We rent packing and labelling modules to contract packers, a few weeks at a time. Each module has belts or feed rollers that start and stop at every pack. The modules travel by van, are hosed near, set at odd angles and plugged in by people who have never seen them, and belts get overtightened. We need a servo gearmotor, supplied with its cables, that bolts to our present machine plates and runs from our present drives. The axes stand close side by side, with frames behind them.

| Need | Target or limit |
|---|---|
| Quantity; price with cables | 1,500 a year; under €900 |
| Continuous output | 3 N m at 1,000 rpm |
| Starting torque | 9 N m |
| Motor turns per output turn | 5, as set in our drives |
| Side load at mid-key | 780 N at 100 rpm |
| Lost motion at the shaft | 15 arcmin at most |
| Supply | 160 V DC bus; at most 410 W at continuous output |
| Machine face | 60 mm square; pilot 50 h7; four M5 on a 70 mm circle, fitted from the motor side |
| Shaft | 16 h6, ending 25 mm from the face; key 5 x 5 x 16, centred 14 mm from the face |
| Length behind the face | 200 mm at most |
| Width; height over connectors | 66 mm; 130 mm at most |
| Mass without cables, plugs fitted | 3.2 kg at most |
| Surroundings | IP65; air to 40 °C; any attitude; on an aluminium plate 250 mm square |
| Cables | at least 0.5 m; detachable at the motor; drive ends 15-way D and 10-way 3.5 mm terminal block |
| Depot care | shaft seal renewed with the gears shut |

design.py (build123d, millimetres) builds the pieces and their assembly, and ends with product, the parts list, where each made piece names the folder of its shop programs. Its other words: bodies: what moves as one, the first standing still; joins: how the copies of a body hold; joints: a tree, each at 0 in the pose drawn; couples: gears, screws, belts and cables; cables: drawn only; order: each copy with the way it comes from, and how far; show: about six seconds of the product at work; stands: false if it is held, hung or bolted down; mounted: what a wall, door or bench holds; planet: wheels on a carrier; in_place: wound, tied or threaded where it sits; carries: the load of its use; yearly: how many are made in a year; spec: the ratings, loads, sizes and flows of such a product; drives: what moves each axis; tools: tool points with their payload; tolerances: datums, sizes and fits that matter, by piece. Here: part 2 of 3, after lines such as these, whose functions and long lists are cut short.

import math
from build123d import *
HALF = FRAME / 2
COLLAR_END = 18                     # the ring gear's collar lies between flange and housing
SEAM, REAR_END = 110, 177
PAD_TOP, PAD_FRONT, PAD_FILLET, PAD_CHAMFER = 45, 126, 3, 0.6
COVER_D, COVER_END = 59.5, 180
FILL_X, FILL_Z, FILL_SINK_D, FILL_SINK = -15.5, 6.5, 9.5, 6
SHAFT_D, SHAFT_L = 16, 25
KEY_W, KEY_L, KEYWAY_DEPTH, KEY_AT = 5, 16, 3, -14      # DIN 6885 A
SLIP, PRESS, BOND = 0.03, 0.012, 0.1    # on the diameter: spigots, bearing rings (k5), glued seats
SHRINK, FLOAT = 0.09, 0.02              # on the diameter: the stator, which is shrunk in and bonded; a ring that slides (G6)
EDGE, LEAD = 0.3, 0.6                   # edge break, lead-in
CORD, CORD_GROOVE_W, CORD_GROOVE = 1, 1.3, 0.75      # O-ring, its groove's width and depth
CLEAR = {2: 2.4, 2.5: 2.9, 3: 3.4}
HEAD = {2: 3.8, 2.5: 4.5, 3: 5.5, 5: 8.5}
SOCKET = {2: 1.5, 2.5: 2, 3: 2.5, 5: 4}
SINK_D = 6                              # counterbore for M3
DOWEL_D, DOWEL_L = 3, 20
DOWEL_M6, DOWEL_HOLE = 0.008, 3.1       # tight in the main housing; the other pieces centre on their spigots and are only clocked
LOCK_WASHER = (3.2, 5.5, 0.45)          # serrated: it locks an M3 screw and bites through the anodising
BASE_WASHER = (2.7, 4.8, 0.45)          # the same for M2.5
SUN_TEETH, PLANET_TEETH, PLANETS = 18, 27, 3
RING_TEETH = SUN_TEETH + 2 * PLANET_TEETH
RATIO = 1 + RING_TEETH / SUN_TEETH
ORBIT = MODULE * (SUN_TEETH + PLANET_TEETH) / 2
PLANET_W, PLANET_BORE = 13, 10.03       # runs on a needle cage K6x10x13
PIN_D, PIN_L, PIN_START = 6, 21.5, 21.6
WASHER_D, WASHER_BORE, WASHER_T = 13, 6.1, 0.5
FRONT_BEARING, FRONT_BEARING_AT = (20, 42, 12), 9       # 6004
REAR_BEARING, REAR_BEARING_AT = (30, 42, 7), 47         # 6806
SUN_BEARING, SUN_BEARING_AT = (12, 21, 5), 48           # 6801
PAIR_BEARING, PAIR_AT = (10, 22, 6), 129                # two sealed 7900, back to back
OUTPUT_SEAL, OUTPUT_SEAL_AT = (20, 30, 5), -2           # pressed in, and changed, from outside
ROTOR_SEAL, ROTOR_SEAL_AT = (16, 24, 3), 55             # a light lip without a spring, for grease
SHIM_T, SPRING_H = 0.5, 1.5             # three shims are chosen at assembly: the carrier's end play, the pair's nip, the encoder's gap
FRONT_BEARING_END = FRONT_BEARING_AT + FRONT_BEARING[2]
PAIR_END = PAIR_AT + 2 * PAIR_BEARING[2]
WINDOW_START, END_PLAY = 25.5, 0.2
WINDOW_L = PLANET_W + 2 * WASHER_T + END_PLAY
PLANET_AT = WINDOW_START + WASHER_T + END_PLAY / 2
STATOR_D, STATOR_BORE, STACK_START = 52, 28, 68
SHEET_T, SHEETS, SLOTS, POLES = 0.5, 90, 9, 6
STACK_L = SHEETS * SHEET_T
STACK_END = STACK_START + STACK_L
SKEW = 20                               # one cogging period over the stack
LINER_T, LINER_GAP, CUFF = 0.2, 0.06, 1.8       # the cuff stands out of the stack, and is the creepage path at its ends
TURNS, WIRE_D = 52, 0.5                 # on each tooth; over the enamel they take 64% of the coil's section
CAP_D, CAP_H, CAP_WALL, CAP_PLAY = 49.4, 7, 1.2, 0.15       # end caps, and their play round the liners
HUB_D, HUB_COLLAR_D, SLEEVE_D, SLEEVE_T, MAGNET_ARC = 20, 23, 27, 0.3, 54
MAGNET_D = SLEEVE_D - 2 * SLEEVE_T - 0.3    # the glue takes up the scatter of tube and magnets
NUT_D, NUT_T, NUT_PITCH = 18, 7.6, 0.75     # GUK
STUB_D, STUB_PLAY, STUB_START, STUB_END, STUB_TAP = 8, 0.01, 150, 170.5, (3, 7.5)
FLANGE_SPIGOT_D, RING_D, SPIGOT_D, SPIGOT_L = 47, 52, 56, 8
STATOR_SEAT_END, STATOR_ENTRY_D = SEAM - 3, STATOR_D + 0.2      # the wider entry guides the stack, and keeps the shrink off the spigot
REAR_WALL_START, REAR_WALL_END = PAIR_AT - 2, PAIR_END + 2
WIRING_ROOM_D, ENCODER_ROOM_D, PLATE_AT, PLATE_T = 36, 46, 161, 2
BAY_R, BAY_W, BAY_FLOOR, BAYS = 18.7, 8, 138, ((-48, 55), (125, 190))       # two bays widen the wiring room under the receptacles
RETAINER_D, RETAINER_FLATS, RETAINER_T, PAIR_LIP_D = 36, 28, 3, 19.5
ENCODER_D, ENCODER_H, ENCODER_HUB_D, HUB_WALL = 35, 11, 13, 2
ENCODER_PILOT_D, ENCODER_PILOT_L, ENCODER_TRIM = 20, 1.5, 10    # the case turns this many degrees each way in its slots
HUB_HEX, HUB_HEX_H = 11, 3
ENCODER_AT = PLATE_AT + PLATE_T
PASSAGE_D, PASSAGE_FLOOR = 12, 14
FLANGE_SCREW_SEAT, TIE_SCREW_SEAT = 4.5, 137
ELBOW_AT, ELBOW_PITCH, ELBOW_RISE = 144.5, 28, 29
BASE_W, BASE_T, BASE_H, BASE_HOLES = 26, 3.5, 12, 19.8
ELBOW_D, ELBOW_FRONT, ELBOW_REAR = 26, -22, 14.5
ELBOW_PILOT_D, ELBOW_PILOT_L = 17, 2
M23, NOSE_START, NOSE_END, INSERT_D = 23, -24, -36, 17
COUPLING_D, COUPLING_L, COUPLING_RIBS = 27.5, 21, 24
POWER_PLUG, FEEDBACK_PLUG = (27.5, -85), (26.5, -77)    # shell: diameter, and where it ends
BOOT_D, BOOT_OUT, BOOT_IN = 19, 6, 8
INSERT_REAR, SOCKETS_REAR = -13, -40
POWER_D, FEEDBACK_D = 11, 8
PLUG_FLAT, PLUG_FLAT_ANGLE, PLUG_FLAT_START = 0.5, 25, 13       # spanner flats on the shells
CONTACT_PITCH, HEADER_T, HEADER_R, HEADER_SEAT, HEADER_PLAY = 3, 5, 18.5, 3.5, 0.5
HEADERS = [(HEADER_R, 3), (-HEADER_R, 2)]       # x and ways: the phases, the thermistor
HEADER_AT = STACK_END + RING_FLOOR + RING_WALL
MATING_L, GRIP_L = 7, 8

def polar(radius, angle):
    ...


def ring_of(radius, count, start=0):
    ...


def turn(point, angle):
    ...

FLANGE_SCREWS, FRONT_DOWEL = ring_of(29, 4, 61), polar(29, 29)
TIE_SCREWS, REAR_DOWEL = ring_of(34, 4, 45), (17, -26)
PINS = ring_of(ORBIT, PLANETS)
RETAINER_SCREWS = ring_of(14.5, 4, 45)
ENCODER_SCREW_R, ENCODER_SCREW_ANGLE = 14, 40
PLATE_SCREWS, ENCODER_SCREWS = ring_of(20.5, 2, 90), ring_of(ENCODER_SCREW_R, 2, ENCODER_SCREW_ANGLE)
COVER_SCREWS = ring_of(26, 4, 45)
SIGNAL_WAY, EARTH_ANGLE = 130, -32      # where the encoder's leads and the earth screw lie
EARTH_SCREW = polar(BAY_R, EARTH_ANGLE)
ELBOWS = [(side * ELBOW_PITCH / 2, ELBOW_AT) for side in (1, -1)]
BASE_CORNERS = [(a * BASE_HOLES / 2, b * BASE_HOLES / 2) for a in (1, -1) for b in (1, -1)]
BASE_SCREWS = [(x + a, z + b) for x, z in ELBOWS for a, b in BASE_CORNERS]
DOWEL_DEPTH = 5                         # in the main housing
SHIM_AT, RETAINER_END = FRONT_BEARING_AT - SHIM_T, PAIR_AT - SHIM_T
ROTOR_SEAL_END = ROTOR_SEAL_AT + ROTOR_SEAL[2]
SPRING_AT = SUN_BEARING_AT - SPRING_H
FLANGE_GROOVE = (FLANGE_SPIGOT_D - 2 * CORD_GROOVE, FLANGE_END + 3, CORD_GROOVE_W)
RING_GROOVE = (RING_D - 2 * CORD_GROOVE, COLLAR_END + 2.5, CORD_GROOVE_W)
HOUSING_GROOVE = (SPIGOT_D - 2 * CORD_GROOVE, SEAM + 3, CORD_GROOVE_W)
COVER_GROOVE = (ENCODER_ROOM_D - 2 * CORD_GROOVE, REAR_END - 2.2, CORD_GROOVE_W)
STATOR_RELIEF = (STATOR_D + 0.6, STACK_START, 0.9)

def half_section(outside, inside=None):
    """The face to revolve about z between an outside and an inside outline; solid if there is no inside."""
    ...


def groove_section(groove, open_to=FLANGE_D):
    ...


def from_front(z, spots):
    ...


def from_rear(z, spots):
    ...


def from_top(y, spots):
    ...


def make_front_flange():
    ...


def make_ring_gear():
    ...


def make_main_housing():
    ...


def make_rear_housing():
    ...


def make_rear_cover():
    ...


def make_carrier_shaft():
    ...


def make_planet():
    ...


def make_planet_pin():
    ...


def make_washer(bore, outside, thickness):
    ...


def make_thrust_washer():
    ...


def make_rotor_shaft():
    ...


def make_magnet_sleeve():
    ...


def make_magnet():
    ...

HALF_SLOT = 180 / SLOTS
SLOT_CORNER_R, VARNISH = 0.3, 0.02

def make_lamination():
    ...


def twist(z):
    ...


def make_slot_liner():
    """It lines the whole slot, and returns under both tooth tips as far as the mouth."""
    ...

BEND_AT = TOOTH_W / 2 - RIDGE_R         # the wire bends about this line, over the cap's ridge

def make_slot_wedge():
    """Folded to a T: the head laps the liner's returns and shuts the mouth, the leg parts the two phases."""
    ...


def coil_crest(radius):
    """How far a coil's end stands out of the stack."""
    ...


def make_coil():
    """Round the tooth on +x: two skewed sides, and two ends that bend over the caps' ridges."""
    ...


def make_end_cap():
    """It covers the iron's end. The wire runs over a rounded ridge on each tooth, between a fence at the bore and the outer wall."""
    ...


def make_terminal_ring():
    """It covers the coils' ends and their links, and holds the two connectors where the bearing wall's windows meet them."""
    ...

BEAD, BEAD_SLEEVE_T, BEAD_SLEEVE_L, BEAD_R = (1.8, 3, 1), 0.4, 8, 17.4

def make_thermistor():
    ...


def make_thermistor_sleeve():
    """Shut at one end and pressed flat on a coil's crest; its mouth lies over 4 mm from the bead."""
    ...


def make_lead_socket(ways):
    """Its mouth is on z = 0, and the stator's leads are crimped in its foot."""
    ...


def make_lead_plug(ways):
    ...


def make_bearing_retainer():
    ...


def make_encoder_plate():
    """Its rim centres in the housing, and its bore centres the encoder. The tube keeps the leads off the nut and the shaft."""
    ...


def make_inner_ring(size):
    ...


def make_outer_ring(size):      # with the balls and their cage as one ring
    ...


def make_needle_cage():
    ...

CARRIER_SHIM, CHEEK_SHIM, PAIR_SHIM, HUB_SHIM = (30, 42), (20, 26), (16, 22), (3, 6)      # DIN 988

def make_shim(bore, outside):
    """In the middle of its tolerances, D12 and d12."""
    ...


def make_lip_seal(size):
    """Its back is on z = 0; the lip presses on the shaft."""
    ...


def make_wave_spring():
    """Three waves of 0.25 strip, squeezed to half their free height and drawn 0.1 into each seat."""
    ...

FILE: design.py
def make_lock_nut():
    with BuildPart() as nut:
        revolve(half_section([(13.5, 0), (NUT_D, 1.2), (NUT_D, NUT_T, EDGE)], [(PAIR_BEARING[0], 0), (PAIR_BEARING[0], NUT_T)]), Axis.Z)
        with PolarLocations(NUT_D / 2, 4):
            Box(4, 3, 2 * NUT_T, mode=Mode.SUBTRACT)
    return nut.part


def make_o_ring(bore, cord=CORD, stretch=CORD - CORD_GROOVE):
    """As it lies in its groove, drawn into the groove's root and the bore alike."""
    with BuildPart() as ring:
        Torus((bore + stretch + cord) / 2, cord / 2)
    return ring.part


ENCODER_SEAT, SOCKET_FLOOR, SOCKET_W, SOCKET_START = 9, 7.5, 10, 10.5
DISC_D, DISC_AT, DISC_T, BOARD_D, BOARD_AT, BOARD_T = 22, 3.7, 0.6, 23, 6, 1


def make_encoder():
    """The case stands on a pilot, and turns on it in two slots to trim the commutation."""
    bore, pilot = ENCODER_HUB_D + 0.6, ENCODER_PILOT_D - FLOAT
    with BuildPart() as case:
        revolve(half_section([(pilot, -ENCODER_PILOT_L, EDGE), (pilot, 0), (ENCODER_D, 0, EDGE), (ENCODER_D, ENCODER_H, LEAD)],
                             [(bore, -ENCODER_PILOT_L), (bore, 3), (BOARD_D, 3), (BOARD_D, BOARD_AT + BOARD_T), (bore, BOARD_AT + BOARD_T), (bore, ENCODER_H)]), Axis.Z)
        for floor, width in (0, CLEAR[2]), (ENCODER_SEAT, HEAD[2] + 0.6):
            with BuildSketch(Plane.XY.offset(floor)):
                for angle in ENCODER_SCREW_ANGLE, ENCODER_SCREW_ANGLE + 180:
                    SlotArc(CenterArc((0, 0), ENCODER_SCREW_R, angle - ENCODER_TRIM, 2 * ENCODER_TRIM, mode=Mode.PRIVATE), width)
            extrude(amount=ENCODER_H, dir=(0, 0, 1), mode=Mode.SUBTRACT)
        with BuildSketch(Plane.XY.offset(SOCKET_FLOOR).rotated((0, 0, SIGNAL_WAY))):      # the keyed socket
            add(plug_outline(10, SOCKET_W))
        extrude(amount=ENCODER_H, mode=Mode.SUBTRACT)
    return case.part


def make_encoder_board():
    """The optical head, which reads the disc across 0.3 of air, and two line drivers."""
    with BuildPart() as board:
        with BuildSketch(Plane.XY.offset(BOARD_AT)):
            Circle(BOARD_D / 2)
            Circle(ENCODER_HUB_D / 2 + 0.5, mode=Mode.SUBTRACT)
        extrude(amount=BOARD_T)
        for count, angle, height in (1, 0, BOARD_AT - DISC_AT - DISC_T - 0.3), (2, 90, 0.8):
            with BuildSketch(Plane.XY.offset(BOARD_AT)):
                with PolarLocations(9, count, angle):
                    Rectangle(3, 5)
            extrude(amount=-height)
    return board.part


def plug_outline(length, width):
    with BuildSketch() as outline:
        with Locations((SOCKET_START, 0)):
            Rectangle(length, width, align=(Align.MIN, Align.CENTER))
        with Locations((SOCKET_START, 2)):
            Rectangle(2, 2)
    return outline.sketch


def make_encoder_plug():
    with BuildPart() as plug:
        extrude(plug_outline(5.5, SOCKET_W + 0.06), ENCODER_H - SOCKET_FLOOR)
    return plug.part


def make_encoder_hub():
    """It carries the code disc. Its hexagon stands above the case: a box spanner turns it to set the commutation,
    and holds it while a key, passed through the spanner, tightens the central screw."""
    floor = STUB_END + SHIM_T - ENCODER_AT
    with BuildPart() as hub:
        revolve(half_section([(ENCODER_HUB_D, 0.5), (ENCODER_HUB_D, DISC_AT), (DISC_D, DISC_AT), (DISC_D, DISC_AT + DISC_T),
                              (ENCODER_HUB_D, DISC_AT + DISC_T), (ENCODER_HUB_D, ENCODER_H)],
                             [(STUB_D, 0.5, EDGE), (STUB_D, floor), (CLEAR[3], floor), (CLEAR[3], ENCODER_H)]), Axis.Z)
        with BuildSketch(Plane.XY.offset(ENCODER_H)):
            RegularPolygon(HUB_HEX / 2, 6, major_radius=False)
        extrude(amount=HUB_HEX_H)
        with BuildSketch(Plane.XY.offset(floor + HUB_WALL)):
            Circle(SINK_D / 2)
        extrude(amount=ENCODER_H, mode=Mode.SUBTRACT)
    return hub.part


LUG_T, LUG_L, LUG_H = 0.8, 4.6, 6
LUG_AT = BAY_FLOOR + LOCK_WASHER[2]


def make_earth_lug():
    """Its barrel is bent up at a right angle."""
    with BuildPart() as lug:
        with BuildSketch():
            Circle(2.8)
            Rectangle(LUG_L, 2.4, align=(Align.MIN, Align.CENTER))
            Circle(1.6, mode=Mode.SUBTRACT)
        extrude(amount=LUG_T)
        with Locations((LUG_L, 0, LUG_H / 2)):
            Cylinder(1.3, LUG_H)
    return lug.part


WARNING_R, WARNING_T, WARNING_AT = 10, 0.2, 42      # the triangle lies between the body's grooves, and on top ahead of the plugs


def make_burn_warning():
    """A label; its glued back is on z = 0."""
    with BuildPart() as label:
        with BuildSketch():
            Polygon(*ring_of(WARNING_R, 3), align=None)
        extrude(amount=WARNING_T)
    return label.part


# ---- Bought: screws, pins and key
def make_cap_screw(d, length):
    with BuildPart() as screw:
        revolve(half_section([(d, -length, 0.12 * d), (d, 0), (HEAD[d], 0), (HEAD[d], d, 0.1 * d)]), Axis.Z)
        with BuildSketch(Plane.XY.offset(d)):
            RegularPolygon(SOCKET[d] / 2, 6, major_radius=False)
        extrude(amount=-0.55 * d, mode=Mode.SUBTRACT)
    return screw.part


def make_button_screw(length):
    with BuildPart() as screw:
        with BuildSketch(Plane.XZ):
            with BuildLine():
                Polyline((0.95, 1.4), (0, 1.4), (0, -length), (0.95, -length), (1.25, 0.3 - length), (1.25, 0), (2.35, 0), (2.35, 0.25))
                RadiusArc((2.35, 0.25), (0.95, 1.4), -2.6)
            make_face()
        revolve(axis=Axis.Z)
        with BuildSketch(Plane.XY.offset(1.4)):
            RegularPolygon(0.75, 6, major_radius=False)
        extrude(amount=-1, mode=Mode.SUBTRACT)
    return screw.part


def make_countersunk_screw(length):
    with BuildPart() as screw:
        revolve(half_section([(2.5, -length, 0.25), (2.5, -1.55), (5.6, 0)]), Axis.Z)
        with BuildSketch():
            RegularPolygon(0.75, 6, major_radius=False)
        extrude(amount=-1.1, mode=Mode.SUBTRACT)
    return screw.part


def make_dowel():
    with BuildPart() as dowel:
        revolve(half_section([(DOWEL_D + DOWEL_M6, 0, EDGE), (DOWEL_D + DOWEL_M6, DOWEL_L, EDGE)]), Axis.Z)
    return dowel.part


def make_key():
    with BuildPart() as key:
        with BuildSketch():
            SlotOverall(KEY_L, KEY_W, rotation=90)
        extrude(amount=KEY_W)
        chamfer(key.edges().filter_by(Plane.XY), EDGE)
    return key.part


# ---- Bought: M23 connectors. The receptacle stands on z = 0 and points to -x; what is round about its nose is built along z
NOSE = Pos(0, 0, ELBOW_RISE) * Rot(0, 90, 0)
FLUTE_D, REAR_SCOOP_R, KNEE_D, KNEE_BORE, SWIVEL_D, FRICTION_D = 5.4, 8.5, 25.6, 14, 20, 21.4
ELBOW_SEAM, ELBOW_LAP = 0.5, 5
BASE_CORD, BASE_RING_BORE, BASE_GROOVE = 1.5, 19, 1.2


def make_elbow_base():
    with BuildPart() as base:
        with BuildSketch():
            RectangleRounded(BASE_W, BASE_W, 3)
        extrude(amount=BASE_T)
        chamfer(base.edges().group_by(Axis.Z)[-1], 0.4)
        revolve(half_section([(KNEE_D, 0), (KNEE_D, BASE_H, EDGE)]), Axis.Z)
        with Locations(from_rear(BASE_H, BASE_CORNERS)):
            CounterBoreHole(1.35, FLUTE_D / 2, BASE_H - BASE_T)
        revolve(half_section([(ELBOW_PILOT_D, 0), (ELBOW_PILOT_D, 2), (FRICTION_D, 2), (FRICTION_D, 7), (SWIVEL_D, 7), (SWIVEL_D, BASE_H)]), Axis.Z, mode=Mode.SUBTRACT)
        revolve(groove_section((BASE_RING_BORE - 0.4, 0, BASE_GROOVE), BASE_RING_BORE + 2 * BASE_CORD + 0.4), Axis.Z, mode=Mode.SUBTRACT)
    return base.part


def make_friction_sleeve():
    return make_washer(SWIVEL_D, FRICTION_D, 5)


def parting(gap):
    """The side view of the elbow's lower shell; the seam slants down to the rear."""
    with BuildSketch(Plane.XZ) as view:
        Polygon((-14, -3), (14, -3), (14, BASE_H + gap), (-2 + gap, ELBOW_RISE - 1), (-6.5, ELBOW_RISE - 1), (-6.5, 20.5), (-9, 15), (-14, 15), align=None)
    return view.sketch


def make_elbow_lap():
    """The upper shell's rim: a ledge that follows the slanting seam."""
    with BuildPart() as lap:
        with BuildSketch(Plane.XZ):
            Polygon((-2, ELBOW_RISE - 1), (14, BASE_H), (14, BASE_H + ELBOW_LAP), (ELBOW_LAP - 2, ELBOW_RISE - 1), align=None)
        extrude(amount=ELBOW_D / 2 - 0.4, both=True)
        Cylinder(ELBOW_D / 2 + 0.6, 2 * ELBOW_RISE, mode=Mode.INTERSECT)
    return lap.part


def make_elbow_body():
    """Both shells as one."""
    with BuildPart() as body:
        with BuildSketch(Plane((ELBOW_FRONT, 0, ELBOW_RISE), (0, 1, 0), (1, 0, 0))):
            Circle(ELBOW_D / 2)
            with PolarLocations(ELBOW_D / 2 + 0.5, 17, 0, 180, endpoint=True):      # fine ribs on the upper half
                Circle(0.7, mode=Mode.SUBTRACT)
        extrude(amount=ELBOW_REAR - ELBOW_FRONT)
        revolve(half_section([(ELBOW_PILOT_D - 0.1, -ELBOW_PILOT_L, EDGE), (ELBOW_PILOT_D - 0.1, 2), (SWIVEL_D, 2), (SWIVEL_D, BASE_H),
                              (KNEE_D, BASE_H, EDGE), (KNEE_D, ELBOW_RISE - 1)]), Axis.Z)
        add(make_elbow_lap())
        with Locations((-9.8, 0, 24.2)):        # boss where the shells are joined
            Box(8.4, KNEE_D - 0.6, 7.4)
        revolve(NOSE * half_section([(M23, NOSE_END, 0.5), (M23, NOSE_START), (ELBOW_D - 0.6, NOSE_START, EDGE), (ELBOW_D - 0.6, ELBOW_FRONT - 0.5),
                                     (M23, ELBOW_FRONT - 0.5), (M23, ELBOW_FRONT)]), Axis((0, 0, ELBOW_RISE), (1, 0, 0)))
        with BuildSketch(Plane.XY.offset(BASE_H)):      # a driver passes to the base's screws
            with Locations(BASE_CORNERS):
                Circle(FLUTE_D / 2)
            for side in 1, -1:
                with Locations((-BASE_HOLES / 2, side * BASE_W / 2)):
                    Rectangle(FLUTE_D, BASE_W - BASE_HOLES)
        extrude(amount=2 * ELBOW_RISE, mode=Mode.SUBTRACT)
        with BuildSketch(Plane.XY.offset(ELBOW_RISE - ELBOW_D / 2)):        # the rear corners are scooped out for the same reason
            with GridLocations(0, ELBOW_D, 1, 2), Locations((ELBOW_REAR, 0)):
                Circle(REAR_SCOOP_R)
        extrude(amount=2 * ELBOW_RISE, mode=Mode.SUBTRACT)
        revolve(NOSE * half_section([(20, NOSE_END), (20, ELBOW_FRONT), (INSERT_D, ELBOW_FRONT), (INSERT_D, INSERT_REAR), (KNEE_BORE - 0.4, INSERT_REAR), (KNEE_BORE - 0.4, 6)]),
                Axis((0, 0, ELBOW_RISE), (1, 0, 0)), mode=Mode.SUBTRACT)
        revolve(half_section([(KNEE_BORE, -ELBOW_PILOT_L), (KNEE_BORE, ELBOW_RISE)]), Axis.Z, mode=Mode.SUBTRACT)
    return body.part


def make_elbow_knee():
    """The seam is open on the sides only; round the passage the shells meet."""
    with BuildPart() as knee:
        extrude(parting(0), ELBOW_D, both=True)
        extrude(parting(ELBOW_SEAM), SWIVEL_D / 2, both=True)
        add(make_elbow_body(), mode=Mode.INTERSECT)
    return knee.part


def make_elbow_nose():
    with BuildPart() as nose:
        add(make_elbow_body())
        extrude(parting(ELBOW_SEAM), ELBOW_D, both=True, mode=Mode.SUBTRACT)
    return nose.part


EARTH_CONTACT_R, EARTH_CONTACT_ANGLE = 4.4, 45
POWER_PINS = [(p, 2) for p in ring_of(EARTH_CONTACT_R, 4, EARTH_CONTACT_ANGLE)] + [(p, 1) for p in ring_of(6, 4)]
FEEDBACK_PINS = [(p, 1) for p in ring_of(5.4, 12) + ring_of(2.4, 5)]
PIN_TIP = ELBOW_FRONT - 7


def make_pin_insert(pins):
    with BuildPart() as insert:
        revolve(half_section([(INSERT_D, ELBOW_FRONT), (INSERT_D, INSERT_REAR, EDGE)]), Axis.Z)
        with BuildSketch(Plane.XY.offset(PIN_TIP)):
            for spot, d in pins:
                with Locations(spot):
                    Circle(d / 2)
        extrude(amount=ELBOW_FRONT - PIN_TIP)
    return insert.part


EARTH_STRIP_W, EARTH_STRIP_T, EARTH_STRIP_L = 2, 0.25, 7
EARTH_PLANE = Plane.XZ.rotated((0, 0, EARTH_CONTACT_ANGLE))


def make_power_pins():
    """A groove across its back and down its rim takes the earth spring."""
    start, rim = EARTH_CONTACT_R - 1, INSERT_D / 2
    with BuildPart() as insert:
        add(make_pin_insert(POWER_PINS))
        with BuildSketch(EARTH_PLANE):
            with Locations((start, INSERT_REAR)):
                Rectangle(rim, EARTH_STRIP_T, align=(Align.MIN, Align.MAX))
            with Locations((rim - 1, INSERT_REAR)):
                Rectangle(2, EARTH_STRIP_L + 0.5, align=(Align.MIN, Align.MAX))
        extrude(amount=EARTH_STRIP_W / 2 + 0.05, both=True, mode=Mode.SUBTRACT)
    return insert.part


def make_earth_spring():
    """It joins the earth contact to the shell; its bow is drawn 0.1 into the bore."""
    start, foot, bow, t = EARTH_CONTACT_R - 1, INSERT_D / 2 - 1, INSERT_D / 2 + 0.1, EARTH_STRIP_T
    under = [(start, -t), (foot, -t), (foot, -1.5), (bow - t, -3.5), (bow - t, -5), (foot, -EARTH_STRIP_L)]
    over = [(start, 0), (foot + t, 0), *[(r + t, z) for r, z in under[2:]]]
    with BuildPart() as spring:
        with BuildSketch(EARTH_PLANE):
            with Locations((0, INSERT_REAR)):
                Polygon(*under, *over[::-1], align=None)
        extrude(amount=EARTH_STRIP_W / 2, both=True)
    return spring.part


def make_socket_insert(pins):
    with BuildPart() as insert:
        revolve(half_section([(INSERT_D, SOCKETS_REAR, EDGE), (INSERT_D, ELBOW_FRONT - 0.3)]), Axis.Z)
        with BuildSketch(Plane.XY.offset(PIN_TIP - 1)):
            for spot, d in pins:
                with Locations(spot):
                    Circle(d / 2)
        extrude(amount=ELBOW_FRONT - PIN_TIP + 1, mode=Mode.SUBTRACT)
    return insert.part


COUPLING_END = NOSE_START - COUPLING_L


def make_plug_shell(d, end):
    with BuildPart() as shell:
        revolve(half_section([(d, end, 1.2), (d, COUPLING_END - 0.4, 0.5), (19.8, COUPLING_END - 0.4), (19.8, COUPLING_END + 3), (22.4, COUPLING_END + 3),
                              (22.4, NOSE_END), (19.8, NOSE_END), (19.8, ELBOW_FRONT - 0.3, EDGE)],
                             [(BOOT_D, end), (BOOT_D, end + BOOT_IN), (INSERT_D, end + BOOT_IN), (INSERT_D, ELBOW_FRONT - 0.3)]), Axis.Z)
        for k in range(3):
            revolve(groove_section((d - 0.7, end + 8 + 1.6 * k, 0.7)), Axis.Z, mode=Mode.SUBTRACT)
        with BuildSketch(Plane.XY.offset(end + PLUG_FLAT_START)):
            with PolarLocations(d / 2, 2, PLUG_FLAT_ANGLE):
                Rectangle(2 * PLUG_FLAT, d)
        extrude(amount=COUPLING_END - end - PLUG_FLAT_START, mode=Mode.SUBTRACT)
    return shell.part


def make_coupling_nut():
    with BuildPart() as nut:
        revolve(half_section([(COUPLING_D, COUPLING_END, 0.8), (COUPLING_D, NOSE_START - 0.2, 0.8)],
                             [(20, COUPLING_END), (20, COUPLING_END + 3), (M23, COUPLING_END + 3), (M23, NOSE_START - 0.2)]), Axis.Z)
        with BuildSketch(Plane.XY.offset(COUPLING_END)):
            with PolarLocations(COUPLING_D / 2 + 0.5, COUPLING_RIBS):
                Circle(1.1)
        extrude(amount=COUPLING_L, mode=Mode.SUBTRACT)
    return nut.part


def make_cable_seal(cable):
    with BuildPart() as seal:
        revolve(half_section([(BOOT_D, -BOOT_OUT), (BOOT_D, BOOT_IN)], [(cable, -BOOT_OUT), (cable, BOOT_IN)]), Axis.Z)
        fillet(seal.edges().group_by(Axis.Z)[0].sort_by(SortBy.RADIUS)[-1], 3.5)
    return seal.part


# ---- Bought: the cables' drive ends
def make_sleeve(cable, length):
    """Shrunk over the jacket's end and the folded screen."""
    with BuildPart() as sleeve:
        revolve(half_section([(cable + 1.5, 0), (cable + 3, 4), (cable + 3, length - 4), (cable + 1.5, length)], [(cable, 0), (cable, length)]), Axis.Z)
    return sleeve.part


D_HOLES, D_BACK = 33.3, 9       # D-sub, shell A


def make_d_shell():
    with BuildPart() as shell:
        with BuildSketch():
            RectangleRounded(39.2, 12.5, 1)
            with GridLocations(D_HOLES, 0, 2, 1):
                Circle(1.55, mode=Mode.SUBTRACT)
        extrude(amount=0.8)
        for width, height, mode in (26.2, 9.2, Mode.ADD), (25.2, 8.2, Mode.SUBTRACT):
            with BuildSketch(Plane.XY.offset(0.8)) as mouth:
                Trapezoid(width, height, 80)
                fillet(mouth.vertices(), 2.2)
            extrude(amount=6, mode=mode)
        with BuildSketch(Plane.XY.offset(0.8)):
            for count, y in (8, -1.4), (7, 1.4):
                with Locations((0, y)), GridLocations(2.74, 0, count, 1):
                    Circle(0.5)
        extrude(amount=5)
    return shell.part


def make_d_insulator():
    with BuildPart() as block:
        with BuildSketch():
            RectangleRounded(25, 9.5, 1.5)
        extrude(amount=-D_BACK)
    return block.part


WAYS, WAY_PITCH, WAY_DEPTH, BLOCK_D, BLOCK_H = 10, 3.5, 5, 10.5, 14


def make_terminal_block():
    """Wires enter on z = 0, over the holes that open their clamps; the plug's teeth point to +z."""
    with BuildPart() as block:
        with BuildSketch():
            Rectangle(WAYS * WAY_PITCH + 0.6, BLOCK_H)
        extrude(amount=BLOCK_D)
        chamfer(block.edges().filter_by(Axis.X), 1)
        with BuildSketch(Plane.XY.offset(BLOCK_D)):
            with Locations((0, 2)), GridLocations(WAY_PITCH, 0, WAYS, 1):
                RectangleRounded(WAY_PITCH - 0.4, 5.5, 1.2)
        extrude(amount=7)
        with BuildSketch():
            with Locations((0, 1.5)), GridLocations(WAY_PITCH, 0, WAYS, 1):
                Rectangle(2.8, 5)
            with Locations((0, -3)), GridLocations(WAY_PITCH, 0, WAYS, 1):
                Circle(1)
        extrude(amount=WAY_DEPTH, mode=Mode.SUBTRACT)
    return block.part


BODY = Pos(0, 0, HALF) * Location(Plane.YZ)
FIRST_TOOTH = -2 * HALF_SLOT - twist(STACK_L + CUFF / 2)        # the first three coils end round the winding's socket
BEAD_COIL = 4
POWER_ELBOW, FEEDBACK_ELBOW = (Pos(z, x, HALF + PAD_TOP) for x, z in ELBOWS)
POWER_SLEEVE, POWER_SLEEVE_L = Plane((-38, 0, 113), z_dir=(19, 14, 17)), 28
FEEDBACK_SLEEVE, FEEDBACK_SLEEVE_L = Plane((14, 1, 150), z_dir=(11, 4, 13)), 17
D_PLUG = Plane((38, 21, 166), x_dir=(20, 14, 12), z_dir=(-4, 16, -12))
TERMINAL_BLOCK = Plane((15, 25, 144), x_dir=(-6, 1, 0), z_dir=(1, 6, 3))


def on_axis(z, angle=0):
    return BODY * Pos(0, 0, z) * Rot(0, 0, angle)


def in_groove(groove):
    return on_axis(groove[1] + groove[2] / 2)


def coil_angle(k):
    """Where a coil's rear end lies."""
    return FIRST_TOOTH + 2 * HALF_SLOT * k + twist(STACK_L + CUFF)


BEAD_PLACE = on_axis(STACK_END + coil_crest(BEAD_R) + VARNISH, coil_angle(BEAD_COIL)) * Pos(BEAD_R, 0, 0) * Rot(0, -HALF_SLOT, 0)
WINDING_PLACE, THERMISTOR_PLACE = (BODY * Pos(x, 0, BAY_FLOOR) for x, _ in HEADERS)
LUG_PLACE = BODY * Pos(*EARTH_SCREW, LUG_AT) * Rot(0, 0, EARTH_ANGLE - 97)


def at_planets(z):
    return [on_axis(z, 360 / PLANETS * k) * Pos(ORBIT, 0, 0) for k in range(PLANETS)]


if __name__ == "__main__":
    pair_inner, pair_outer = make_inner_ring(PAIR_BEARING), make_outer_ring(PAIR_BEARING)
    planet, cage, pin, washer = make_planet(), make_needle_cage(), make_planet_pin(), make_thrust_washer()
    lamination, liner, coil, magnet = make_lamination(), make_slot_liner(), make_coil(), make_magnet()
    wedge, cap = make_slot_wedge(), make_end_cap()
    (_, phases), (_, sensor_ways) = HEADERS
    elbows = POWER_ELBOW, FEEDBACK_ELBOW
    assembly = Compound(children=[
        BODY * make_front_flange(),  # Front flange-1
        BODY * make_ring_gear(),  # Ring gear-1
        BODY * make_main_housing(),  # Main housing-1
        BODY * make_rear_housing(),  # Rear housing-1
        BODY * make_rear_cover(),  # Rear cover-1
        *[on_axis(WARNING_AT, 90 * k) * Pos(HALF, 0, 0) * Rot(0, 90, 0) * make_burn_warning() for k in range(4)],  # Burn warning
        BODY * make_carrier_shaft(),  # Carrier shaft-1
        BODY * Pos(SHAFT_D / 2 - KEYWAY_DEPTH, 0, KEY_AT) * Location(Plane.YZ) * make_key(),  # Key-1
        *[place * planet for place in at_planets(PLANET_AT)],  # Planet
        *[place * cage for place in at_planets(PLANET_AT + 0.15)],  # Needle cage
        *[place * pin for place in at_planets(PIN_START)],  # Planet pin
        *[place * washer for z in (WINDOW_START, WINDOW_START + WINDOW_L - WASHER_T) for place in at_planets(z)],  # Thrust washer
        on_axis(FRONT_BEARING_AT) * make_inner_ring(FRONT_BEARING),  # Front bearing inner-1
        on_axis(FRONT_BEARING_AT) * make_outer_ring(FRONT_BEARING),  # Front bearing outer-1
        on_axis(REAR_BEARING_AT) * make_inner_ring(REAR_BEARING),  # Rear bearing inner-1
        on_axis(REAR_BEARING_AT) * make_outer_ring(REAR_BEARING),  # Rear bearing outer-1
        on_axis(SUN_BEARING_AT) * make_inner_ring(SUN_BEARING),  # Sun bearing inner-1
        on_axis(SUN_BEARING_AT) * make_outer_ring(SUN_BEARING),  # Sun bearing outer-1
        *[on_axis(PAIR_AT + k * PAIR_BEARING[2]) * pair_inner for k in range(2)],  # Rotor bearing inner
        *[on_axis(PAIR_AT + k * PAIR_BEARING[2]) * pair_outer for k in range(2)],  # Rotor bearing outer
        on_axis(SHIM_AT) * make_shim(*CARRIER_SHIM),  # Carrier shim-1
        on_axis(FRONT_BEARING_END) * make_shim(*CHEEK_SHIM),  # Cheek shim-1
        on_axis(RETAINER_END) * make_shim(*PAIR_SHIM),  # Rotor shim-1
        on_axis(STUB_END) * make_shim(*HUB_SHIM),  # Hub shim-1
        on_axis(SPRING_AT) * make_wave_spring(),  # Wave spring-1
        on_axis(OUTPUT_SEAL_AT) * make_lip_seal(OUTPUT_SEAL),  # Output seal-1
        on_axis(ROTOR_SEAL_END) * Rot(180, 0, 0) * make_lip_seal(ROTOR_SEAL),  # Rotor seal-1
        in_groove(FLANGE_GROOVE) * make_o_ring(FLANGE_SPIGOT_D - 2 * CORD),  # Flange O-ring-1
        in_groove(RING_GROOVE) * make_o_ring(RING_D - 2 * CORD),  # Ring gear O-ring-1
        in_groove(HOUSING_GROOVE) * make_o_ring(SPIGOT_D - 2 * CORD),  # Housing O-ring-1
        in_groove(COVER_GROOVE) * make_o_ring(ENCODER_ROOM_D - 2 * CORD),  # Cover O-ring-1
        BODY * make_rotor_shaft(),  # Rotor shaft-1
        *[on_axis(STACK_START, 360 / POLES * k) * magnet for k in range(POLES)],  # Magnet
        on_axis(STACK_START) * make_magnet_sleeve(),  # Magnet sleeve-1
        on_axis(PAIR_END) * make_lock_nut(),  # Lock nut-1
        *[on_axis(STACK_START + SHEET_T * k, FIRST_TOOTH + twist(SHEET_T * (k + 0.5))) * lamination for k in range(SHEETS)],  # Lamination
        *[on_axis(STACK_START, FIRST_TOOTH + HALF_SLOT * (2 * k + 1)) * liner for k in range(SLOTS)],  # Slot liner
        *[on_axis(STACK_START, FIRST_TOOTH + HALF_SLOT * 2 * k) * coil for k in range(SLOTS)],  # Coil
        *[on_axis(STACK_START, FIRST_TOOTH + HALF_SLOT * (2 * k + 1)) * wedge for k in range(SLOTS)],  # Slot wedge
        on_axis(STACK_START, FIRST_TOOTH - twist(CUFF / 2)) * Rot(180, 0, 0) * cap,  # End cap-1
        on_axis(STACK_END) * cap,  # End cap-2
        on_axis(STACK_END) * make_terminal_ring(),  # Terminal ring-1
        BEAD_PLACE * make_thermistor(),  # Thermistor-1
        BEAD_PLACE * make_thermistor_sleeve(),  # Thermistor sleeve-1
        WINDING_PLACE * make_lead_socket(phases),  # Winding socket-1
        WINDING_PLACE * make_lead_plug(phases),  # Winding plug-1
        THERMISTOR_PLACE * make_lead_socket(sensor_ways),  # Thermistor socket-1
        THERMISTOR_PLACE * make_lead_plug(sensor_ways),  # Thermistor plug-1
        BODY * make_bearing_retainer(),  # Bearing retainer-1
        BODY * make_encoder_plate(),  # Encoder plate-1
        on_axis(ENCODER_AT) * make_encoder(),  # Encoder-1
        on_axis(ENCODER_AT) * make_encoder_board(),  # Encoder board-1
        on_axis(ENCODER_AT) * make_encoder_hub(),  # Encoder hub-1
        on_axis(STUB_END + SHIM_T + HUB_WALL) * make_cap_screw(3, 8),  # Hub screw-1
        on_axis(ENCODER_AT + SOCKET_FLOOR, SIGNAL_WAY) * make_encoder_plug(),  # Encoder plug-1
        *[BODY * place * make_washer(*LOCK_WASHER) for place in
          from_front(FLANGE_SCREW_SEAT, FLANGE_SCREWS) + from_rear(TIE_SCREW_SEAT, TIE_SCREWS) + from_rear(BAY_FLOOR, [EARTH_SCREW])],  # Lock washer
        LUG_PLACE * make_earth_lug(),  # Earth lug-1
        LUG_PLACE * Pos(0, 0, LUG_T) * make_cap_screw(3, 8),  # Earth screw-1
        *[BODY * place * make_cap_screw(3, 20) for place in from_front(FLANGE_SCREW_SEAT - LOCK_WASHER[2], FLANGE_SCREWS)],  # Flange screw
        *[BODY * place * make_cap_screw(3, 35) for place in from_rear(TIE_SCREW_SEAT + LOCK_WASHER[2], TIE_SCREWS)],  # Tie screw
        *[BODY * place * make_cap_screw(3, 8) for place in from_front(REAR_WALL_START - RETAINER_T, RETAINER_SCREWS)],  # Retainer screw
        *[BODY * place * make_cap_screw(2.5, 6) for place in from_rear(ENCODER_AT, PLATE_SCREWS)],  # Plate screw
        *[BODY * place * make_cap_screw(2, 12) for place in from_rear(ENCODER_AT + ENCODER_SEAT, ENCODER_SCREWS)],  # Encoder screw
        *[BODY * place * make_countersunk_screw(8) for place in from_rear(COVER_END - 0.05, COVER_SCREWS)],  # Cover screw
        *[BODY * place * make_washer(*BASE_WASHER) for place in from_top(PAD_TOP + BASE_T, BASE_SCREWS)],  # Receptacle washer
        *[BODY * place * make_button_screw(8) for place in from_top(PAD_TOP + BASE_T + BASE_WASHER[2], BASE_SCREWS)],  # Receptacle screw
        BODY * Pos(*FRONT_DOWEL, COLLAR_END + DOWEL_DEPTH - DOWEL_L) * make_dowel(),  # Flange dowel-1
        BODY * Pos(*REAR_DOWEL, SEAM - DOWEL_DEPTH) * make_dowel(),  # Housing dowel-1

        BODY * from_top(HALF - FILL_SINK, [(FILL_X, FILL_Z)])[0] * make_washer(5.2, 9, 1),  # Sealing washer-1
        BODY * from_top(HALF - FILL_SINK + 1, [(FILL_X, FILL_Z)])[0] * make_cap_screw(5, 6),  # Fill plug-1
        *[place * make_elbow_base() for place in elbows],  # Elbow base
        *[place * make_elbow_knee() for place in elbows],  # Elbow knee
        *[place * make_elbow_nose() for place in elbows],  # Elbow nose
        *[place * Pos(0, 0, 2) * make_friction_sleeve() for place in elbows],  # Friction sleeve
        *[place * Pos(0, 0, BASE_GROOVE / 2) * make_o_ring(BASE_RING_BORE, BASE_CORD, 0) for place in elbows],  # Receptacle O-ring
        POWER_ELBOW * NOSE * make_power_pins(),  # Power pins-1
        POWER_ELBOW * NOSE * make_earth_spring(),  # Earth spring-1
        FEEDBACK_ELBOW * NOSE * make_pin_insert(FEEDBACK_PINS),  # Feedback pins-1
        POWER_ELBOW * NOSE * make_plug_shell(*POWER_PLUG),  # Power plug-1
        FEEDBACK_ELBOW * NOSE * make_plug_shell(*FEEDBACK_PLUG),  # Feedback plug-1
        POWER_ELBOW * NOSE * make_coupling_nut(),  # Power nut-1
        FEEDBACK_ELBOW * NOSE * make_coupling_nut(),  # Feedback nut-1
        POWER_ELBOW * NOSE * make_socket_insert(POWER_PINS),  # Power sockets-1
        FEEDBACK_ELBOW * NOSE * make_socket_insert(FEEDBACK_PINS),  # Feedback sockets-1
        POWER_ELBOW * NOSE * Pos(0, 0, POWER_PLUG[1]) * make_cable_seal(POWER_D),  # Power cable seal-1
        FEEDBACK_ELBOW * NOSE * Pos(0, 0, FEEDBACK_PLUG[1]) * make_cable_seal(FEEDBACK_D),  # Feedback cable seal-1
        Location(POWER_SLEEVE) * make_sleeve(POWER_D, POWER_SLEEVE_L),  # Power sleeve-1
        Location(FEEDBACK_SLEEVE) * make_sleeve(FEEDBACK_D, FEEDBACK_SLEEVE_L),  # Feedback sleeve-1
        Location(D_PLUG) * make_d_shell(),  # D plug shell-1
        Location(D_PLUG) * make_d_insulator(),  # D plug insulator-1
        Location(TERMINAL_BLOCK) * make_terminal_block(),  # Terminal block-1
    ])


# ---- Cables
REARWARD, FORWARD, UP, DOWN = (1, 0, 0), (-1, 0, 0), (0, 0, 1), (0, 0, -1)


def cable(d, finish, *stops):
    """Through stops (point, heading); a stop without a heading takes it from its neighbours."""
    points = [Vector(stop[0]) for stop in stops]
    through = []
    for k, stop in enumerate(stops):
        heading = Vector(stop[1]) if len(stop) > 1 else (points[k + 1] - points[k]).normalized() + (points[k] - points[k - 1]).normalized()
        through.append(["frame", list(points[k]), list(heading.normalized())])
    return {"d": d, "finish": finish, "through": through}


def round_axis(radius, angle, z, across=0):
    """A point in the body by its radius, angle and z, moved across the radius."""
    y, up = turn((radius, across), angle)
    return z, y, HALF + up


def heading(angle, outward=0, across=0, rearward=0):
    return rearward, *turn((outward, across), angle)


def in_body(x, y, z):
    return z, x, HALF + y


def up_to_contact(elbow, lane, contact):
    """From a bay, up a lane (rearward, across) of the passage and round the elbow, to the back of a contact."""
    x, y, _ = (elbow * Pos(*lane, 0)).position
    end = (elbow * Pos(INSERT_REAR, contact[0], ELBOW_RISE + contact[1])).position
    return [((x, y, HALF + PASSAGE_FLOOR + 6), UP), ((x, y, end.Z - 9), UP), (end, FORWARD)]


def pigtail(d, finish, header, way, elbow, lane, contact):
    """From the back of a plug, in a loop through the bay, to the receptacle."""
    x, ways = header
    y, back, loop = CONTACT_PITCH * (way - (ways - 1) / 2), BAY_FLOOR + GRIP_L, 10 - 2 * way
    return cable(d, finish, (in_body(x, y, back), REARWARD), (in_body(0.97 * x, y + loop - 0.5, back + loop), UP), *up_to_contact(elbow, lane, contact))


def earth_lead():
    """The longest of the four: round the whole bay."""
    z = BAY_FLOOR + GRIP_L + 11
    return cable(1.2, "green plastic", ((LUG_PLACE * Pos(LUG_L, 0, LUG_H)).position, REARWARD),
                 *[(round_axis(radius, angle, z), heading(angle, -0.2, 1)) for radius, angle in ((17.5, -20), (15.5, 10))],
                 *up_to_contact(POWER_ELBOW, (2.5, -3), polar(EARTH_CONTACT_R, -EARTH_CONTACT_ANGLE)))


def off_coil(k, radius, way):
    """Where a wire leaves the crest of a coil's rear end."""
    return round_axis(radius, coil_angle(k), STACK_END + coil_crest(radius) - 0.1, way * BEND_AT), heading(coil_angle(k), 0, 1, 0.3 * way)


def coil_link(first, last, radius):
    """A sleeved wire from one coil to another, under the terminal ring."""
    angles = [coil_angle(first) + HALF_SLOT * k for k in range(1, 2 * (last - first))]
    return cable(0.9, "yellow plastic", off_coil(first, radius, 1),
                 *[(round_axis(radius, angle, STACK_END + coil_crest(radius) + 0.5), heading(angle, 0, 1)) for angle in angles], off_coil(last, radius, -1))


def phase_lead(finish, way):
    """The sleeved start of one of the first three coils, to its contact in the winding's socket."""
    side, z = way - 1, STACK_END + coil_crest(HEADER_R)
    start = [(off_coil(way, HEADER_R, -side)[0], heading(coil_angle(way), 0, -side, 0.2)), (in_body(HEADER_R - 0.7, side * (CONTACT_PITCH + 3.4), z + 0.3), (0, 0.2, -side))]
    return cable(0.9, finish, *(start if side else [(in_body(HEADER_R, 0, z), REARWARD)]), (in_body(HEADER_R, side * CONTACT_PITCH, HEADER_AT), REARWARD))


def thermistor_lead(side):
    start, z = BEAD_PLACE * Pos(0.45 * side, BEAD[1] / 2, BEAD_SLEEVE_T + BEAD[2] / 2), STACK_END + coil_crest(BEAD_R) + 1.2
    along, y = heading(coil_angle(BEAD_COIL), 0, 1), -side * CONTACT_PITCH / 2
    return cable(0.8, "white plastic", (start.position, along), ((start * Pos(0, BEAD_SLEEVE_L - BEAD[1], 0)).position, along),
                 (round_axis(HEADER_R + 0.45 * side, 155, z), heading(155, 0, 1)), (in_body(0.3 - HEADER_R - 0.6 * side, y + 3, z), (0, -0.15, -1)),
                 (in_body(-HEADER_R, y, HEADER_AT), REARWARD))


def encoder_lead(finish, across):
    z = ENCODER_AT + (SOCKET_FLOOR + ENCODER_H) / 2
    down = [(round_axis(radius, SIGNAL_WAY, at, across), FORWARD) for radius, at in ((20.2, z - 4.2), (20, PLATE_AT - 1), (18, ELBOW_AT + 8))]
    return cable(1.1, finish, (round_axis(16, SIGNAL_WAY, z, across), heading(SIGNAL_WAY, 1)), *down,
                 *up_to_contact(FEEDBACK_ELBOW, (2.5, 2 - across), (-1.5 * across, 1.5)))


def jacket(d, elbow, plug, loop, sleeve, length, *beyond):
    ends = [((elbow * Pos(x, 0, ELBOW_RISE)).position, FORWARD) for x in (SOCKETS_REAR, plug[1] - BOOT_OUT - 1)]
    return cable(d, "#f4714a rubber", *ends, *[(point,) for point in loop], *[(sleeve.origin + sleeve.z_dir * z, sleeve.z_dir) for z in (0, length)], *beyond)


def into_way(way):
    x = (WAYS / 2 - 0.5 - way) * WAY_PITCH
    return [(TERMINAL_BLOCK.from_local_coords((x, 1.5, z)), TERMINAL_BLOCK.z_dir) for z in (0, WAY_DEPTH)]


def power_core(way, offset):
    return cable(2.4, "black rubber", (POWER_SLEEVE.from_local_coords((*offset, POWER_SLEEVE_L)), POWER_SLEEVE.z_dir), *into_way(way))


def brake_core(finish, way, offset):
    end, direction = BRAKE_BRANCH[-1]
    return cable(1.4, finish, (Vector(end) + Vector(0, 0, offset), direction), *into_way(way))


def feedback_core(finish, k):
    start = FEEDBACK_END + Vector(1.2 * (k - 1.5), 0, 0)
    return cable(0.9, finish, (start, FEEDBACK_SLEEVE.z_dir), (D_PLUG.from_local_coords((2.74 * k - 5, 0, -D_BACK)), D_PLUG.z_dir))


FEEDBACK_END = FEEDBACK_SLEEVE.origin + FEEDBACK_SLEEVE.z_dir * (FEEDBACK_SLEEVE_L + 6)
BRAKE_BRANCH = [((-32, 2, 108), (10, 2, 5)), ((-16, 6, 117),), ((-9, 13, 126),), ((-4, 18, 134), (6, 3, 6))]
POWER_LOOP = [(19, 15, 104), (-19, 15, 99), (-57, 14, 89), (-116, 21, 68), (-170, 18, 42), (-195, -11, 21), (-191, -40, 15), (-169, -63, 18),
              (-139, -71, 27), (-106, -59, 45), (-82, -37, 65), (-59, -14, 89)]
FEEDBACK_LOOP = [(29, -11, 104), (-6, -4, 99), (-48, 2, 86), (-112, 12, 60), (-150, 3, 39), (-159, -21, 22), (-148, -42, 15), (-117, -63, 20),
                 (-88, -62, 37), (-61, -43, 64), (-35, -20, 96), (-9, -8, 126)]


# ---- The product
def copies(name, count):
    return [f"{name}-{k + 1}" for k in range(count)]


def made(name, material, finish):
    return {name: {"folder": name.lower().replace(" ", "_"), "material": material, "finish": finish}}


def bought(names, what, material, finish, grams, **more):
    return {name: {"bought": what, "material": material, "finish": finish, "grams": g, **more} for name, g in zip(names.split(", "), grams)}


def thread(male, d, pitch, start, end):
    return {"threads": [{"male": male, "d": d, "pitch": pitch, "from": list(start), "to": list(end)}]}


def put(names, way, travel):
    return {"put": [names] if isinstance(names, str) else names, "from": list(way), "travel": travel}


def seal_in(name):
    return {"put": [name], "in_place": "opened"}


def along_slots(names):
    return {**put(names, REARWARD, STACK_L + 2 * CAP_H), "lead": 360 / SKEW * STACK_L, "at": [STACK_START, 0, HALF]}


ANODISED, NICKEL = "#a9adb5 anodised aluminium", "nickel"
LAMINATIONS, COILS, LINERS, MAGNETS = copies("Lamination", SHEETS), copies("Coil", SLOTS), copies("Slot liner", SLOTS), copies("Magnet", POLES)
COUPLING_THREAD = thread(False, M23, 1, (0, 0, NOSE_START - 0.2), (0, 0, NOSE_END))
WEDGES, CAPS = copies("Slot wedge", SLOTS), copies("End cap", 2)
SEATED = LAMINATIONS[math.ceil(STATOR_RELIEF[2] / SHEET_T):round((STATOR_SEAT_END - STACK_START) / SHEET_T) - 1]     # between the relief and the entry
ENCODER = "modular incremental encoder, 2000 lines, 6-pole commutation, 5 V 0.1 A, to 115 C"
POWER_INSERT = "M23 connector insert, 8 pins, earth contact sprung to the shell, 630 V 20 A"
RECEPTACLE = "M23 angled receptacle housing"
POWER_UNIT, FEEDBACK_UNIT = "M23 power plug, 8 sockets, 630 V 20 A, with cable clamp and seal", "M23 signal plug, 17 sockets, 60 V 3 A, with cable clamp and seal"
LOCK_WASHERS = copies("Lock washer", 9)
SIDES = (1, "Power"), (2, "Feedback")
PHASES = "red plastic", "white plastic", "black plastic"
# The winding has 1.7 ohm a phase cold, and gives 0.305 N m an ampere cold, 0.27 with the magnets at 110 C. It is rated hot,
# on a 250 mm aluminium plate in air of 40 C: the body then reaches about 100 C and the winding 135 C.
MOTOR_RATED, MOTOR_PEAK, MOTOR_RPM = 0.69, 1.95, 5000       # N m in the air gap, at 2.55 A and 7.3 A
DRAG, EFFICIENCY = 0.045, 0.95                              # N m lost to iron, seals and bearings; the teeth
SIDE_LOAD = 780     # N, on the middle of the key

product = {
    "name": "Servo gearmotor, 60 mm frame, 5:1",
    "yearly": 1500,
    "pieces": {
        **made("Front flange", "aluminium 6061-T6", ANODISED),
        **made("Ring gear", "alloy steel 42CrMo4", "nickel"),
        **made("Main housing", "aluminium 6063-T6", ANODISED),
        **made("Rear housing", "aluminium 6063-T6", ANODISED),
        **made("Rear cover", "aluminium 6061-T6", ANODISED),
        **made("Carrier shaft", "stainless steel 420", "stainless steel"),
        **made("Planet", "case-hardening steel 16MnCr5", "steel"),
        **made("Planet pin", "bearing steel 100Cr6", "steel"),
        **made("Thrust washer", "spring steel", "steel"),
        **made("Rotor shaft", "stainless steel 420", "stainless steel"),
        **made("Magnet sleeve", "stainless steel 304", "stainless steel"),
        **made("Lamination", "electrical steel M400-50A", "steel"),
        **made("Bearing retainer", "free-cutting steel 11SMnPb30", "zinc steel"),
        **made("Encoder plate", "aluminium 6061-T6", "aluminium"),
        **made("End cap", "PPS-GF40", "#e6e0cf plastic"),       # it lies under the coils and bears class F heat; PPS is V0 by nature
        **made("Terminal ring", "PBT-GF30 V0", "#e6e0cf plastic"),
        **bought("Key", "parallel key DIN 6885 A 5x5x16", "steel C45", "steel", [3]),
        **bought("Needle cage", "needle roller cage K6x10x13", "bearing steel 100Cr6", "steel", [2]),
        # The carrier's two bearings are open and packed with the gears' grease; the rotor's three are closed and greased for life
        **bought("Front bearing inner, Front bearing outer", "BEARING 6004", "bearing steel 100Cr6", "steel", [22, 45]),
        **bought("Rear bearing inner, Rear bearing outer", "ball bearing 6806, 30x42x7", "bearing steel 100Cr6", "steel", [9, 16]),
        **bought("Sun bearing inner, Sun bearing outer", "shielded ball bearing 6801-2Z, 12x21x5", "bearing steel 100Cr6", "steel", [2, 4]),
        **bought("Rotor bearing inner, Rotor bearing outer", "sealed angular contact ball bearing 7900-2RZ, 10x22x6", "bearing steel 100Cr6", "steel", [3, 6]),
        **{name: {"bought": f"shim ring DIN 988 {bore}x{outside}x{SHIM_T}", "material": "spring steel", "finish": "steel"} for name, (bore, outside) in
           (("Carrier shim", CARRIER_SHIM), ("Cheek shim", CHEEK_SHIM), ("Rotor shim", PAIR_SHIM), ("Hub shim", HUB_SHIM))},
        **bought("Wave spring", "wave spring for a 21 mm bearing, 3 mm free, 40 N at 1.5 mm", "spring steel", "steel", [0.2], flexible=True),
        **bought("Output seal", "radial shaft seal 20x30x5 FKM", "rubber FKM", "#5a3328 rubber", [4]),
        **bought("Rotor seal", "springless radial shaft seal G 16x24x3 FKM", "rubber FKM", "#5a3328 rubber", [1.3]),
        **{name: {"bought": f"ORING {d - 2 * CORD}x{CORD}", "material": "rubber FKM", "finish": "black rubber"} for name, d in
           (("Flange O-ring", FLANGE_SPIGOT_D), ("Ring gear O-ring", RING_D), ("Housing O-ring", SPIGOT_D), ("Cover O-ring", ENCODER_ROOM_D))},
        "Receptacle O-ring": {"bought": f"ORING {BASE_RING_BORE}x{BASE_CORD}", "material": "rubber FKM", "finish": "black rubber"},
        **bought("Magnet", f"arc magnet NdFeB N38SH {MAGNET_D:.1f}x{HUB_D + BOND}x{STACK_L:.0f}, {MAGNET_ARC} degrees", "neodymium", NICKEL, [11]),
        **bought("Lock nut", "self-locking bearing nut GUK M10x0.75", "steel", "steel", [8], **thread(False, 10, NUT_PITCH, (0, 0, 0), (0, 0, NUT_T))),
        **bought("Slot liner", "aramid paper slot liner 0.2", "aramid paper", "#e8dcb8 plastic", [0.2], flexible=True),
        **bought("Slot wedge", "aramid paper slot wedge and phase separator, 0.2 folded double", "aramid paper", "#e8dcb8 plastic", [0.2], flexible=True),
        **bought("Coil", f"enamelled copper wire {WIRE_D}, class H, {TURNS} turns", "copper", "copper", [11]),
        **bought("Thermistor", "PTC winding thermistor 155 C, double-insulated leads 4 kV", "plastic", "blue plastic", [0.02]),
        **bought("Thermistor sleeve", "polyimide sleeve, three layers, reinforced insulation 4 kV", "polyimide", "#c98a1b plastic", [0.03]),
        **bought("Winding socket", "keyed crimp socket, 3 ways, 3 mm, 300 V 10 A", "PBT-GF30 V0", "black plastic", [1.2]),
        **bought("Winding plug", "keyed crimp plug, 3 ways, 3 mm, 300 V 10 A", "PBT-GF30 V0", "black plastic", [1]),
        **bought("Thermistor socket", "keyed crimp socket, 2 ways, 3 mm, 300 V 10 A", "PBT-GF30 V0", "black plastic", [0.8]),
        **bought("Thermistor plug", "keyed crimp plug, 2 ways, 3 mm, 300 V 10 A", "PBT-GF30 V0", "black plastic", [0.7]),
        **bought("Encoder", ENCODER, "PBT-GF30", "black plastic", [12]),
        **bought("Encoder board", ENCODER, "FR4", "green plastic", [2]),
        **bought("Encoder hub", ENCODER, "aluminium", "aluminium", [4]),
        **bought("Encoder plug", "keyed crimp plug, 15 ways", "PBT-GF30", "white plastic", [0.5]),
        **bought("Earth lug", "ring terminal M3, bent 90 degrees", "copper", "tin", [0.4]),
        **bought("Burn warning", "self-adhesive polyester label, hot surface sign ISO 7010 W017, to 150 C", "plastic", "yellow plastic", [0.04]),
        **bought("Sealing washer", "sealing washer DIN 7603 A 5x9x1", "copper", "copper", [0.4]),
        **bought("Lock washer", "serrated safety washer S3, 3.2x5.5x0.45", "spring steel", "zinc steel", [0.05]),
        **bought("Receptacle washer", "serrated safety washer S2.5, 2.7x4.8x0.45", "spring steel", "blackened steel", [0.04]),
        # Screws without a serrated washer go in with thread-locking compound, all but the fill plug
        "Earth screw": {"bought": "ISO4762 M3x8"},
        "Flange screw": {"bought": "ISO4762 M3x20"},
        "Tie screw": {"bought": "ISO4762 M3x35"},
        "Retainer screw": {"bought": "ISO4762 M3x8"},
        "Hub screw": {"bought": "ISO4762 M3x8"},
        "Plate screw": {"bought": "ISO4762 M2.5x6"},
        "Encoder screw": {"bought": "ISO4762 M2x12"},
        "Cover screw": {"bought": "ISO10642 M2.5x8", "finish": "stainless steel"},
        "Receptacle screw": {"bought": "ISO7380 M2.5x8", "finish": "blackened steel"},
        "Fill plug": {"bought": "ISO4762 M5x6", "finish": "stainless steel"},
        "Flange dowel": {"bought": f"ISO2338 {DOWEL_D}x{DOWEL_L}"},
        "Housing dowel": {"bought": f"ISO2338 {DOWEL_D}x{DOWEL_L}"},
        **bought("Elbow base, Elbow knee", RECEPTACLE, "zinc", NICKEL, [15, 28]),
        **bought("Elbow nose", RECEPTACLE, "zinc", NICKEL, [62], **thread(True, M23, 1, (NOSE_START, 0, ELBOW_RISE), (NOSE_END, 0, ELBOW_RISE))),
        **bought("Friction sleeve", RECEPTACLE, "stainless spring steel 301", "stainless steel", [1.5]),
        **bought("Power pins", POWER_INSERT, "PBT-GF30 V0", "black plastic", [6]),
        **bought("Earth spring", POWER_INSERT, "phosphor bronze", "tin", [0.05], flexible=True),
        **bought("Feedback pins", "M23 connector insert, 17 pins, 60 V 3 A", "PBT-GF30 V0", "black plastic", [5]),
        **bought("Power plug", POWER_UNIT, "brass", "chrome", [80]),
        **bought("Power nut", POWER_UNIT, "brass", "chrome", [28], **COUPLING_THREAD),
        **bought("Feedback plug", FEEDBACK_UNIT, "brass", "chrome", [65]),
        **bought("Feedback nut", FEEDBACK_UNIT, "brass", "chrome", [28], **COUPLING_THREAD),
        **bought("Power sockets", POWER_UNIT, "PBT-GF30 V0", "black plastic", [9]),
        **bought("Feedback sockets", FEEDBACK_UNIT, "PBT-GF30 V0", "black plastic", [8]),
        **bought("Power cable seal", POWER_UNIT, "rubber NBR", "#2b3440 rubber", [3]),
        **bought("Feedback cable seal", FEEDBACK_UNIT, "rubber NBR", "#2b3440 rubber", [4]),
        **bought("Power sleeve", "heat-shrink sleeve 19/9", "rubber", "#2b3440 rubber", [2]),
        **bought("Feedback sleeve", "heat-shrink sleeve 12/6", "rubber", "#1f7f80 rubber", [1]),
        **bought("D plug shell", "D-sub plug, 15 ways", "steel", "tin", [5]),
        **bought("D plug insulator", "D-sub plug, 15 ways", "PBT-GF30 V0", "#2b3440 plastic", [3]),
        **bought("Terminal block", "terminal block plug, 10 ways, 3.5 mm, 300 V 10 A", "PA6 V0", "#34465c plastic", [9]),
    },
    "bodies": {
        "frame": ["Main housing-1"],
        "carrier": ["Carrier shaft-1", "Key-1", *copies("Planet pin", PLANETS), *copies("Thrust washer", 2 * PLANETS),
                    "Front bearing inner-1", "Cheek shim-1", "Rear bearing inner-1", "Sun bearing outer-1", "Wave spring-1"],
        "rotor": ["Rotor shaft-1", *MAGNETS, "Magnet sleeve-1", "Sun bearing inner-1", *copies("Rotor bearing inner", 2), "Lock nut-1", "Encoder hub-1", "Hub shim-1", "Hub screw-1"],
        **{f"planet {k + 1}": [f"Planet-{k + 1}", f"Needle cage-{k + 1}"] for k in range(PLANETS)},
    },
    "joins": [
        *[[a, b, "glue"] for a, b in zip(LAMINATIONS, LAMINATIONS[1:])],        # bonding varnish
        # Shrunk in on a film of heat-curing epoxy, good to 180 C. Cured hot, it fills what the aluminium opens when the motor is warm
        *[[name, "Main housing-1", "press"] for name in SEATED],
        *[[name, LAMINATIONS[SHEETS // 2], "glue"] for name in LINERS],         # varnish bonds them to the whole stack
        *[[name, liner, "glue"] for coil, wedge, liner in zip(COILS, WEDGES, LINERS) for name in (coil, wedge)],
        [CAPS[0], LAMINATIONS[0], "glue"], [CAPS[1], LAMINATIONS[-1], "glue"], ["Terminal ring-1", CAPS[1], "glue"],
        ["Thermistor-1", "Thermistor sleeve-1", "glue"], ["Thermistor sleeve-1", COILS[BEAD_COIL], "glue"],
        *[[name, "Main housing-1", "glue"] for name in copies("Burn warning", 4)],
        *[[name, other, "glue"] for name in MAGNETS for other in ("Rotor shaft-1", "Magnet sleeve-1")],
        *[[name, "Carrier shaft-1", "press"] for name in (*copies("Planet pin", PLANETS), "Front bearing inner-1", "Rear bearing inner-1", "Key-1")],
        ["Sun bearing inner-1", "Rotor shaft-1", "press"], ["Output seal-1", "Front flange-1", "press"], ["Rotor seal-1", "Main housing-1", "press"],
        *[[name, "Main housing-1", "press"] for name in ("Flange dowel-1", "Housing dowel-1")],
        *[[f"{name} socket-1", "Terminal ring-1", "press"] for name in ("Winding", "Thermistor")],
        *[[f"{side} pins-1", f"Elbow nose-{k}", "press"] for k, side in SIDES],     # the inserts clip into their housings
        # The three plugs latch
        ["Encoder plug-1", "Encoder-1", "press"], *[[f"{name} plug-1", f"{name} socket-1", "press"] for name in ("Winding", "Thermistor")],
    ],
    # Teeth, needles, the carrier's bearings and both lips are packed with 12 cm3 of synthetic grease, NLGI 2, as they go in, so that
    # the unit runs in any position. The port takes the leak test and tops up the front bearing. The grease is not drawn
    "joints": [
        {"name": "output", "type": "hinge", "on": "frame", "moves": "carrier", "at": [FRONT_BEARING_AT, 0, HALF], "axis": list(REARWARD)},
        {"name": "rotor", "type": "hinge", "on": "frame", "moves": "rotor", "at": [PAIR_AT, 0, HALF], "axis": list(REARWARD)},
        *[{"name": f"planet {k + 1}", "type": "hinge", "on": "carrier", "moves": f"planet {k + 1}",
           "at": [PLANET_AT + PLANET_W / 2, y, HALF + z], "axis": list(REARWARD)} for k, (y, z) in enumerate(PINS)],
    ],
    "couples": [
        *[{"follows": f"planet {k + 1}", "drive": "output", "ratio": -RING_TEETH / PLANET_TEETH, "between": [f"Planet-{k + 1}", "Ring gear-1"], "planet": True} for k in range(PLANETS)],
        {"follows": "rotor", "drive": "output", "ratio": RATIO, "between": ["Rotor shaft-1", "Planet-1"], "planet": True},
    ],
    "drives": [{"joint": "output", "by": [LAMINATIONS[SHEETS // 2], "Rotor shaft-1"], "rated": round((MOTOR_RATED - DRAG) * RATIO * EFFICIENCY, 1),
                "peak": round((MOTOR_PEAK - DRAG) * RATIO * EFFICIENCY, 1), "speed": MOTOR_RPM / RATIO * 6, "brake": False}],
    "tools": [{"on": "Carrier shaft-1", "at": [KEY_AT, 0, HALF], "payload_kg": round(SIDE_LOAD / 9.81)}],
